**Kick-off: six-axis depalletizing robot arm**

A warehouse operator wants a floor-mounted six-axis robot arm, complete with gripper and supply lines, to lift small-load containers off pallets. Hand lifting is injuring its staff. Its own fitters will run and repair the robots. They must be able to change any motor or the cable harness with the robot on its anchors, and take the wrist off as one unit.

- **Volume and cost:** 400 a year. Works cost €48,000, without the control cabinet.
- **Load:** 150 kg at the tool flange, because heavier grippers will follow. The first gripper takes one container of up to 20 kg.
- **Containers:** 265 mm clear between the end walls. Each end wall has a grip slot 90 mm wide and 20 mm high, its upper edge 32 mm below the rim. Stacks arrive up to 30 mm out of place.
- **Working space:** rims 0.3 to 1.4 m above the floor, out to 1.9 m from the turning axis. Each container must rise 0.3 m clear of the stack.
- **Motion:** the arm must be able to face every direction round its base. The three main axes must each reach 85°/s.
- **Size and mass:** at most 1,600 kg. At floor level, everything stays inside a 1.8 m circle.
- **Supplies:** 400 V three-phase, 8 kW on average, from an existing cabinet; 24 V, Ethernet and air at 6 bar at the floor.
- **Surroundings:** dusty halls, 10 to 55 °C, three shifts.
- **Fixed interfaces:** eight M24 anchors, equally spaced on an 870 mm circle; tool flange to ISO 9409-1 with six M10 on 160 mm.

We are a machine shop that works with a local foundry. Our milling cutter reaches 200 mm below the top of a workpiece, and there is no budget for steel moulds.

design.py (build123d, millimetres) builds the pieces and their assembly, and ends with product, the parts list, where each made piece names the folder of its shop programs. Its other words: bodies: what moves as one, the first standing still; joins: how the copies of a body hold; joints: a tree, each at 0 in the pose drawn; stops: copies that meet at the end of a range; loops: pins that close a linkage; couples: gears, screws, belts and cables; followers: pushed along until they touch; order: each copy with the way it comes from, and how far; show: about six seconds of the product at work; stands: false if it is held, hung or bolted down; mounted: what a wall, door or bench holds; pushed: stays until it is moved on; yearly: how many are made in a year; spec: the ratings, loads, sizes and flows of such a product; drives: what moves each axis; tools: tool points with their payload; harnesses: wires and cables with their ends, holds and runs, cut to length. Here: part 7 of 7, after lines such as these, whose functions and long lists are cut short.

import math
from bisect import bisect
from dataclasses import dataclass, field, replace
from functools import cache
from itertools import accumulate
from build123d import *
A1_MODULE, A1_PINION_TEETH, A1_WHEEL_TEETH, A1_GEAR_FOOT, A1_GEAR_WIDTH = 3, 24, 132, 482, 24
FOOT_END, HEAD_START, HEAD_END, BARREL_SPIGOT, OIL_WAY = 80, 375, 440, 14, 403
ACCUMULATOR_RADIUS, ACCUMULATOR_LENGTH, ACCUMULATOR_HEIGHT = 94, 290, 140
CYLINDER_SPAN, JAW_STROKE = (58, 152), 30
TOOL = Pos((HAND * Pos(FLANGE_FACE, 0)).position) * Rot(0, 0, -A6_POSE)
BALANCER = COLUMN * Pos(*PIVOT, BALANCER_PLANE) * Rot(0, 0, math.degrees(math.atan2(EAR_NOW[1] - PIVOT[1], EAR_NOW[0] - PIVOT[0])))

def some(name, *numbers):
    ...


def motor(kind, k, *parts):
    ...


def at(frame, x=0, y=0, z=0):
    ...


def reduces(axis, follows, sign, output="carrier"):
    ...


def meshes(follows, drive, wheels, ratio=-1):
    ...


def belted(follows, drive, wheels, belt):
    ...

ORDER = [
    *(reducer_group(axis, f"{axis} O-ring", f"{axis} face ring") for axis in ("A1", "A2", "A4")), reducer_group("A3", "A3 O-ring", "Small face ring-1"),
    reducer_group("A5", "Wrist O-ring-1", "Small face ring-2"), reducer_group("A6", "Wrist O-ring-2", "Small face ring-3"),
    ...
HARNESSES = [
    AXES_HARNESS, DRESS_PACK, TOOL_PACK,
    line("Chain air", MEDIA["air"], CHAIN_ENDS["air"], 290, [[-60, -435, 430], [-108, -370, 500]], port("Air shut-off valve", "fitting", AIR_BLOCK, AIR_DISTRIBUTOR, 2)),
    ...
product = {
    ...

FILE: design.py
    "couples": [
        reduces("A1", "A1 centre gear", 1), meshes("A1 rotor", "A1 centre gear", ("A1 pinion", "A1 reducer input"), -A1_WHEEL_TEETH / A1_PINION_TEETH),
        reduces("A2", "A2 rotor", 1), reduces("A3", "A3 rotor", -1),
        reduces("A4", "A4 tube", -1), belted("A4 rotor", "A4 tube", ("A4 motor pulley", "A4 pulley"), "Rear belt-1"),
        reduces("A5", "A5 input", 1, "case"), belted("A5 cross shaft", "A5 input", ("Wrist pulley-1", "Wrist pulley-4"), "Wrist belt-1"),
        meshes("A5 tube", "A5 cross shaft", ("Tube mitre gear", "Large mitre gear"), 1), belted("A5 rotor", "A5 tube", ("Motor pulley-1", "A5 pulley"), "Rear belt-2"),
        reduces("A6", "A6 input", -1), meshes("A6 tilt shaft", "A6 input", ("Small mitre gear-3", "Small mitre gear-4")),
        belted("A6 cross shaft", "A6 tilt shaft", ("Wrist pulley-2", "Wrist pulley-3"), "Wrist belt-2"), meshes("A6 rotor", "A6 cross shaft", ("Small mitre gear-1", "Small mitre gear-2"), 1)],
    "drives": [
        {"joint": "A1", "by": motor("Main", 1, "stator", "rotor"), "rated": 5500, "peak": 11000, "speed": 100, "brake": True},
        {"joint": "A2", "by": motor("Main", 2, "stator", "rotor"), "rated": 7000, "peak": 14000, "speed": 95, "brake": True},  # weight and payload ask 8.1 kN m, and 5.0 with the counterbalance
        {"joint": "A3", "by": motor("Main", 3, "stator", "rotor"), "rated": 5000, "peak": 9000, "speed": 95, "brake": True},
        {"joint": "A4", "by": motor("Wrist", 1, "stator", "rotor"), "rated": 950, "peak": 1700, "speed": 150, "brake": True},
        {"joint": "A5", "by": motor("Wrist", 2, "stator", "rotor"), "rated": 880, "peak": 1600, "speed": 150, "brake": True, "with": "A4"},
        {"joint": "A6", "by": motor("Wrist", 3, "stator", "rotor"), "rated": 600, "peak": 1100, "speed": 220, "brake": True, "with": "A4"},  # and with A5
        *({"joint": name, "by": [f"Jaw cylinder-{k}", f"Cylinder slide-{k}"], "rated": 245, "peak": 290, "speed": 200} for k, name in ((1, "right jaw"), (2, "left jaw")))],
    "tools": [{"on": "Tool flange-1", "at": at(TOOL), "payload_kg": 150}],
    "harnesses": HARNESSES,
    "order": ORDER,
    "show": [{"move": {"A2": -3, "A3": -7, "A5": 10}, "seconds": 0.7},
             {"move": {"A1": -45, "A2": -22, "A3": 14, "A4": 25, "A5": 4, "A6": -20}, "seconds": 1.3},
             {"move": {"A1": -70, "A2": 8, "A3": 16, "A4": 0, "A5": -24, "A6": -45}, "seconds": 1.3},
             {"move": {"right jaw": JAW_STROKE, "left jaw": JAW_STROKE}, "seconds": 0.3},
             {"move": {"A2": 2, "A3": 15, "A5": -17}, "seconds": 0.5},
             {"move": {"A1": 0, "A2": -3, "A3": -7, "A5": 10, "A6": 0}, "seconds": 1.4},
             {"move": {"A2": 0, "A3": 0, "A5": 0}, "seconds": 0.6},
             {"move": {"right jaw": 0, "left jaw": 0}, "seconds": 0.3}],
    "stands": False,
    "mounted": ["Base frame-1", *some("Anchor bolt", *range(1, 9))],
    "spec": {"grams": 1_300_000, "volts": 400, "watts": 8000, "celsius": [10, 55],
             "loads": [{"in": "Balancer barrel-1", "bar": 160}],
             "flows": [{"of": "oil", "bar": 160, "in": at(BALANCER, HEAD_START - 5, ACCUMULATOR_HEIGHT), "out": at(BALANCER, HEAD_START - 40, 26), "bore": 5}]},
}
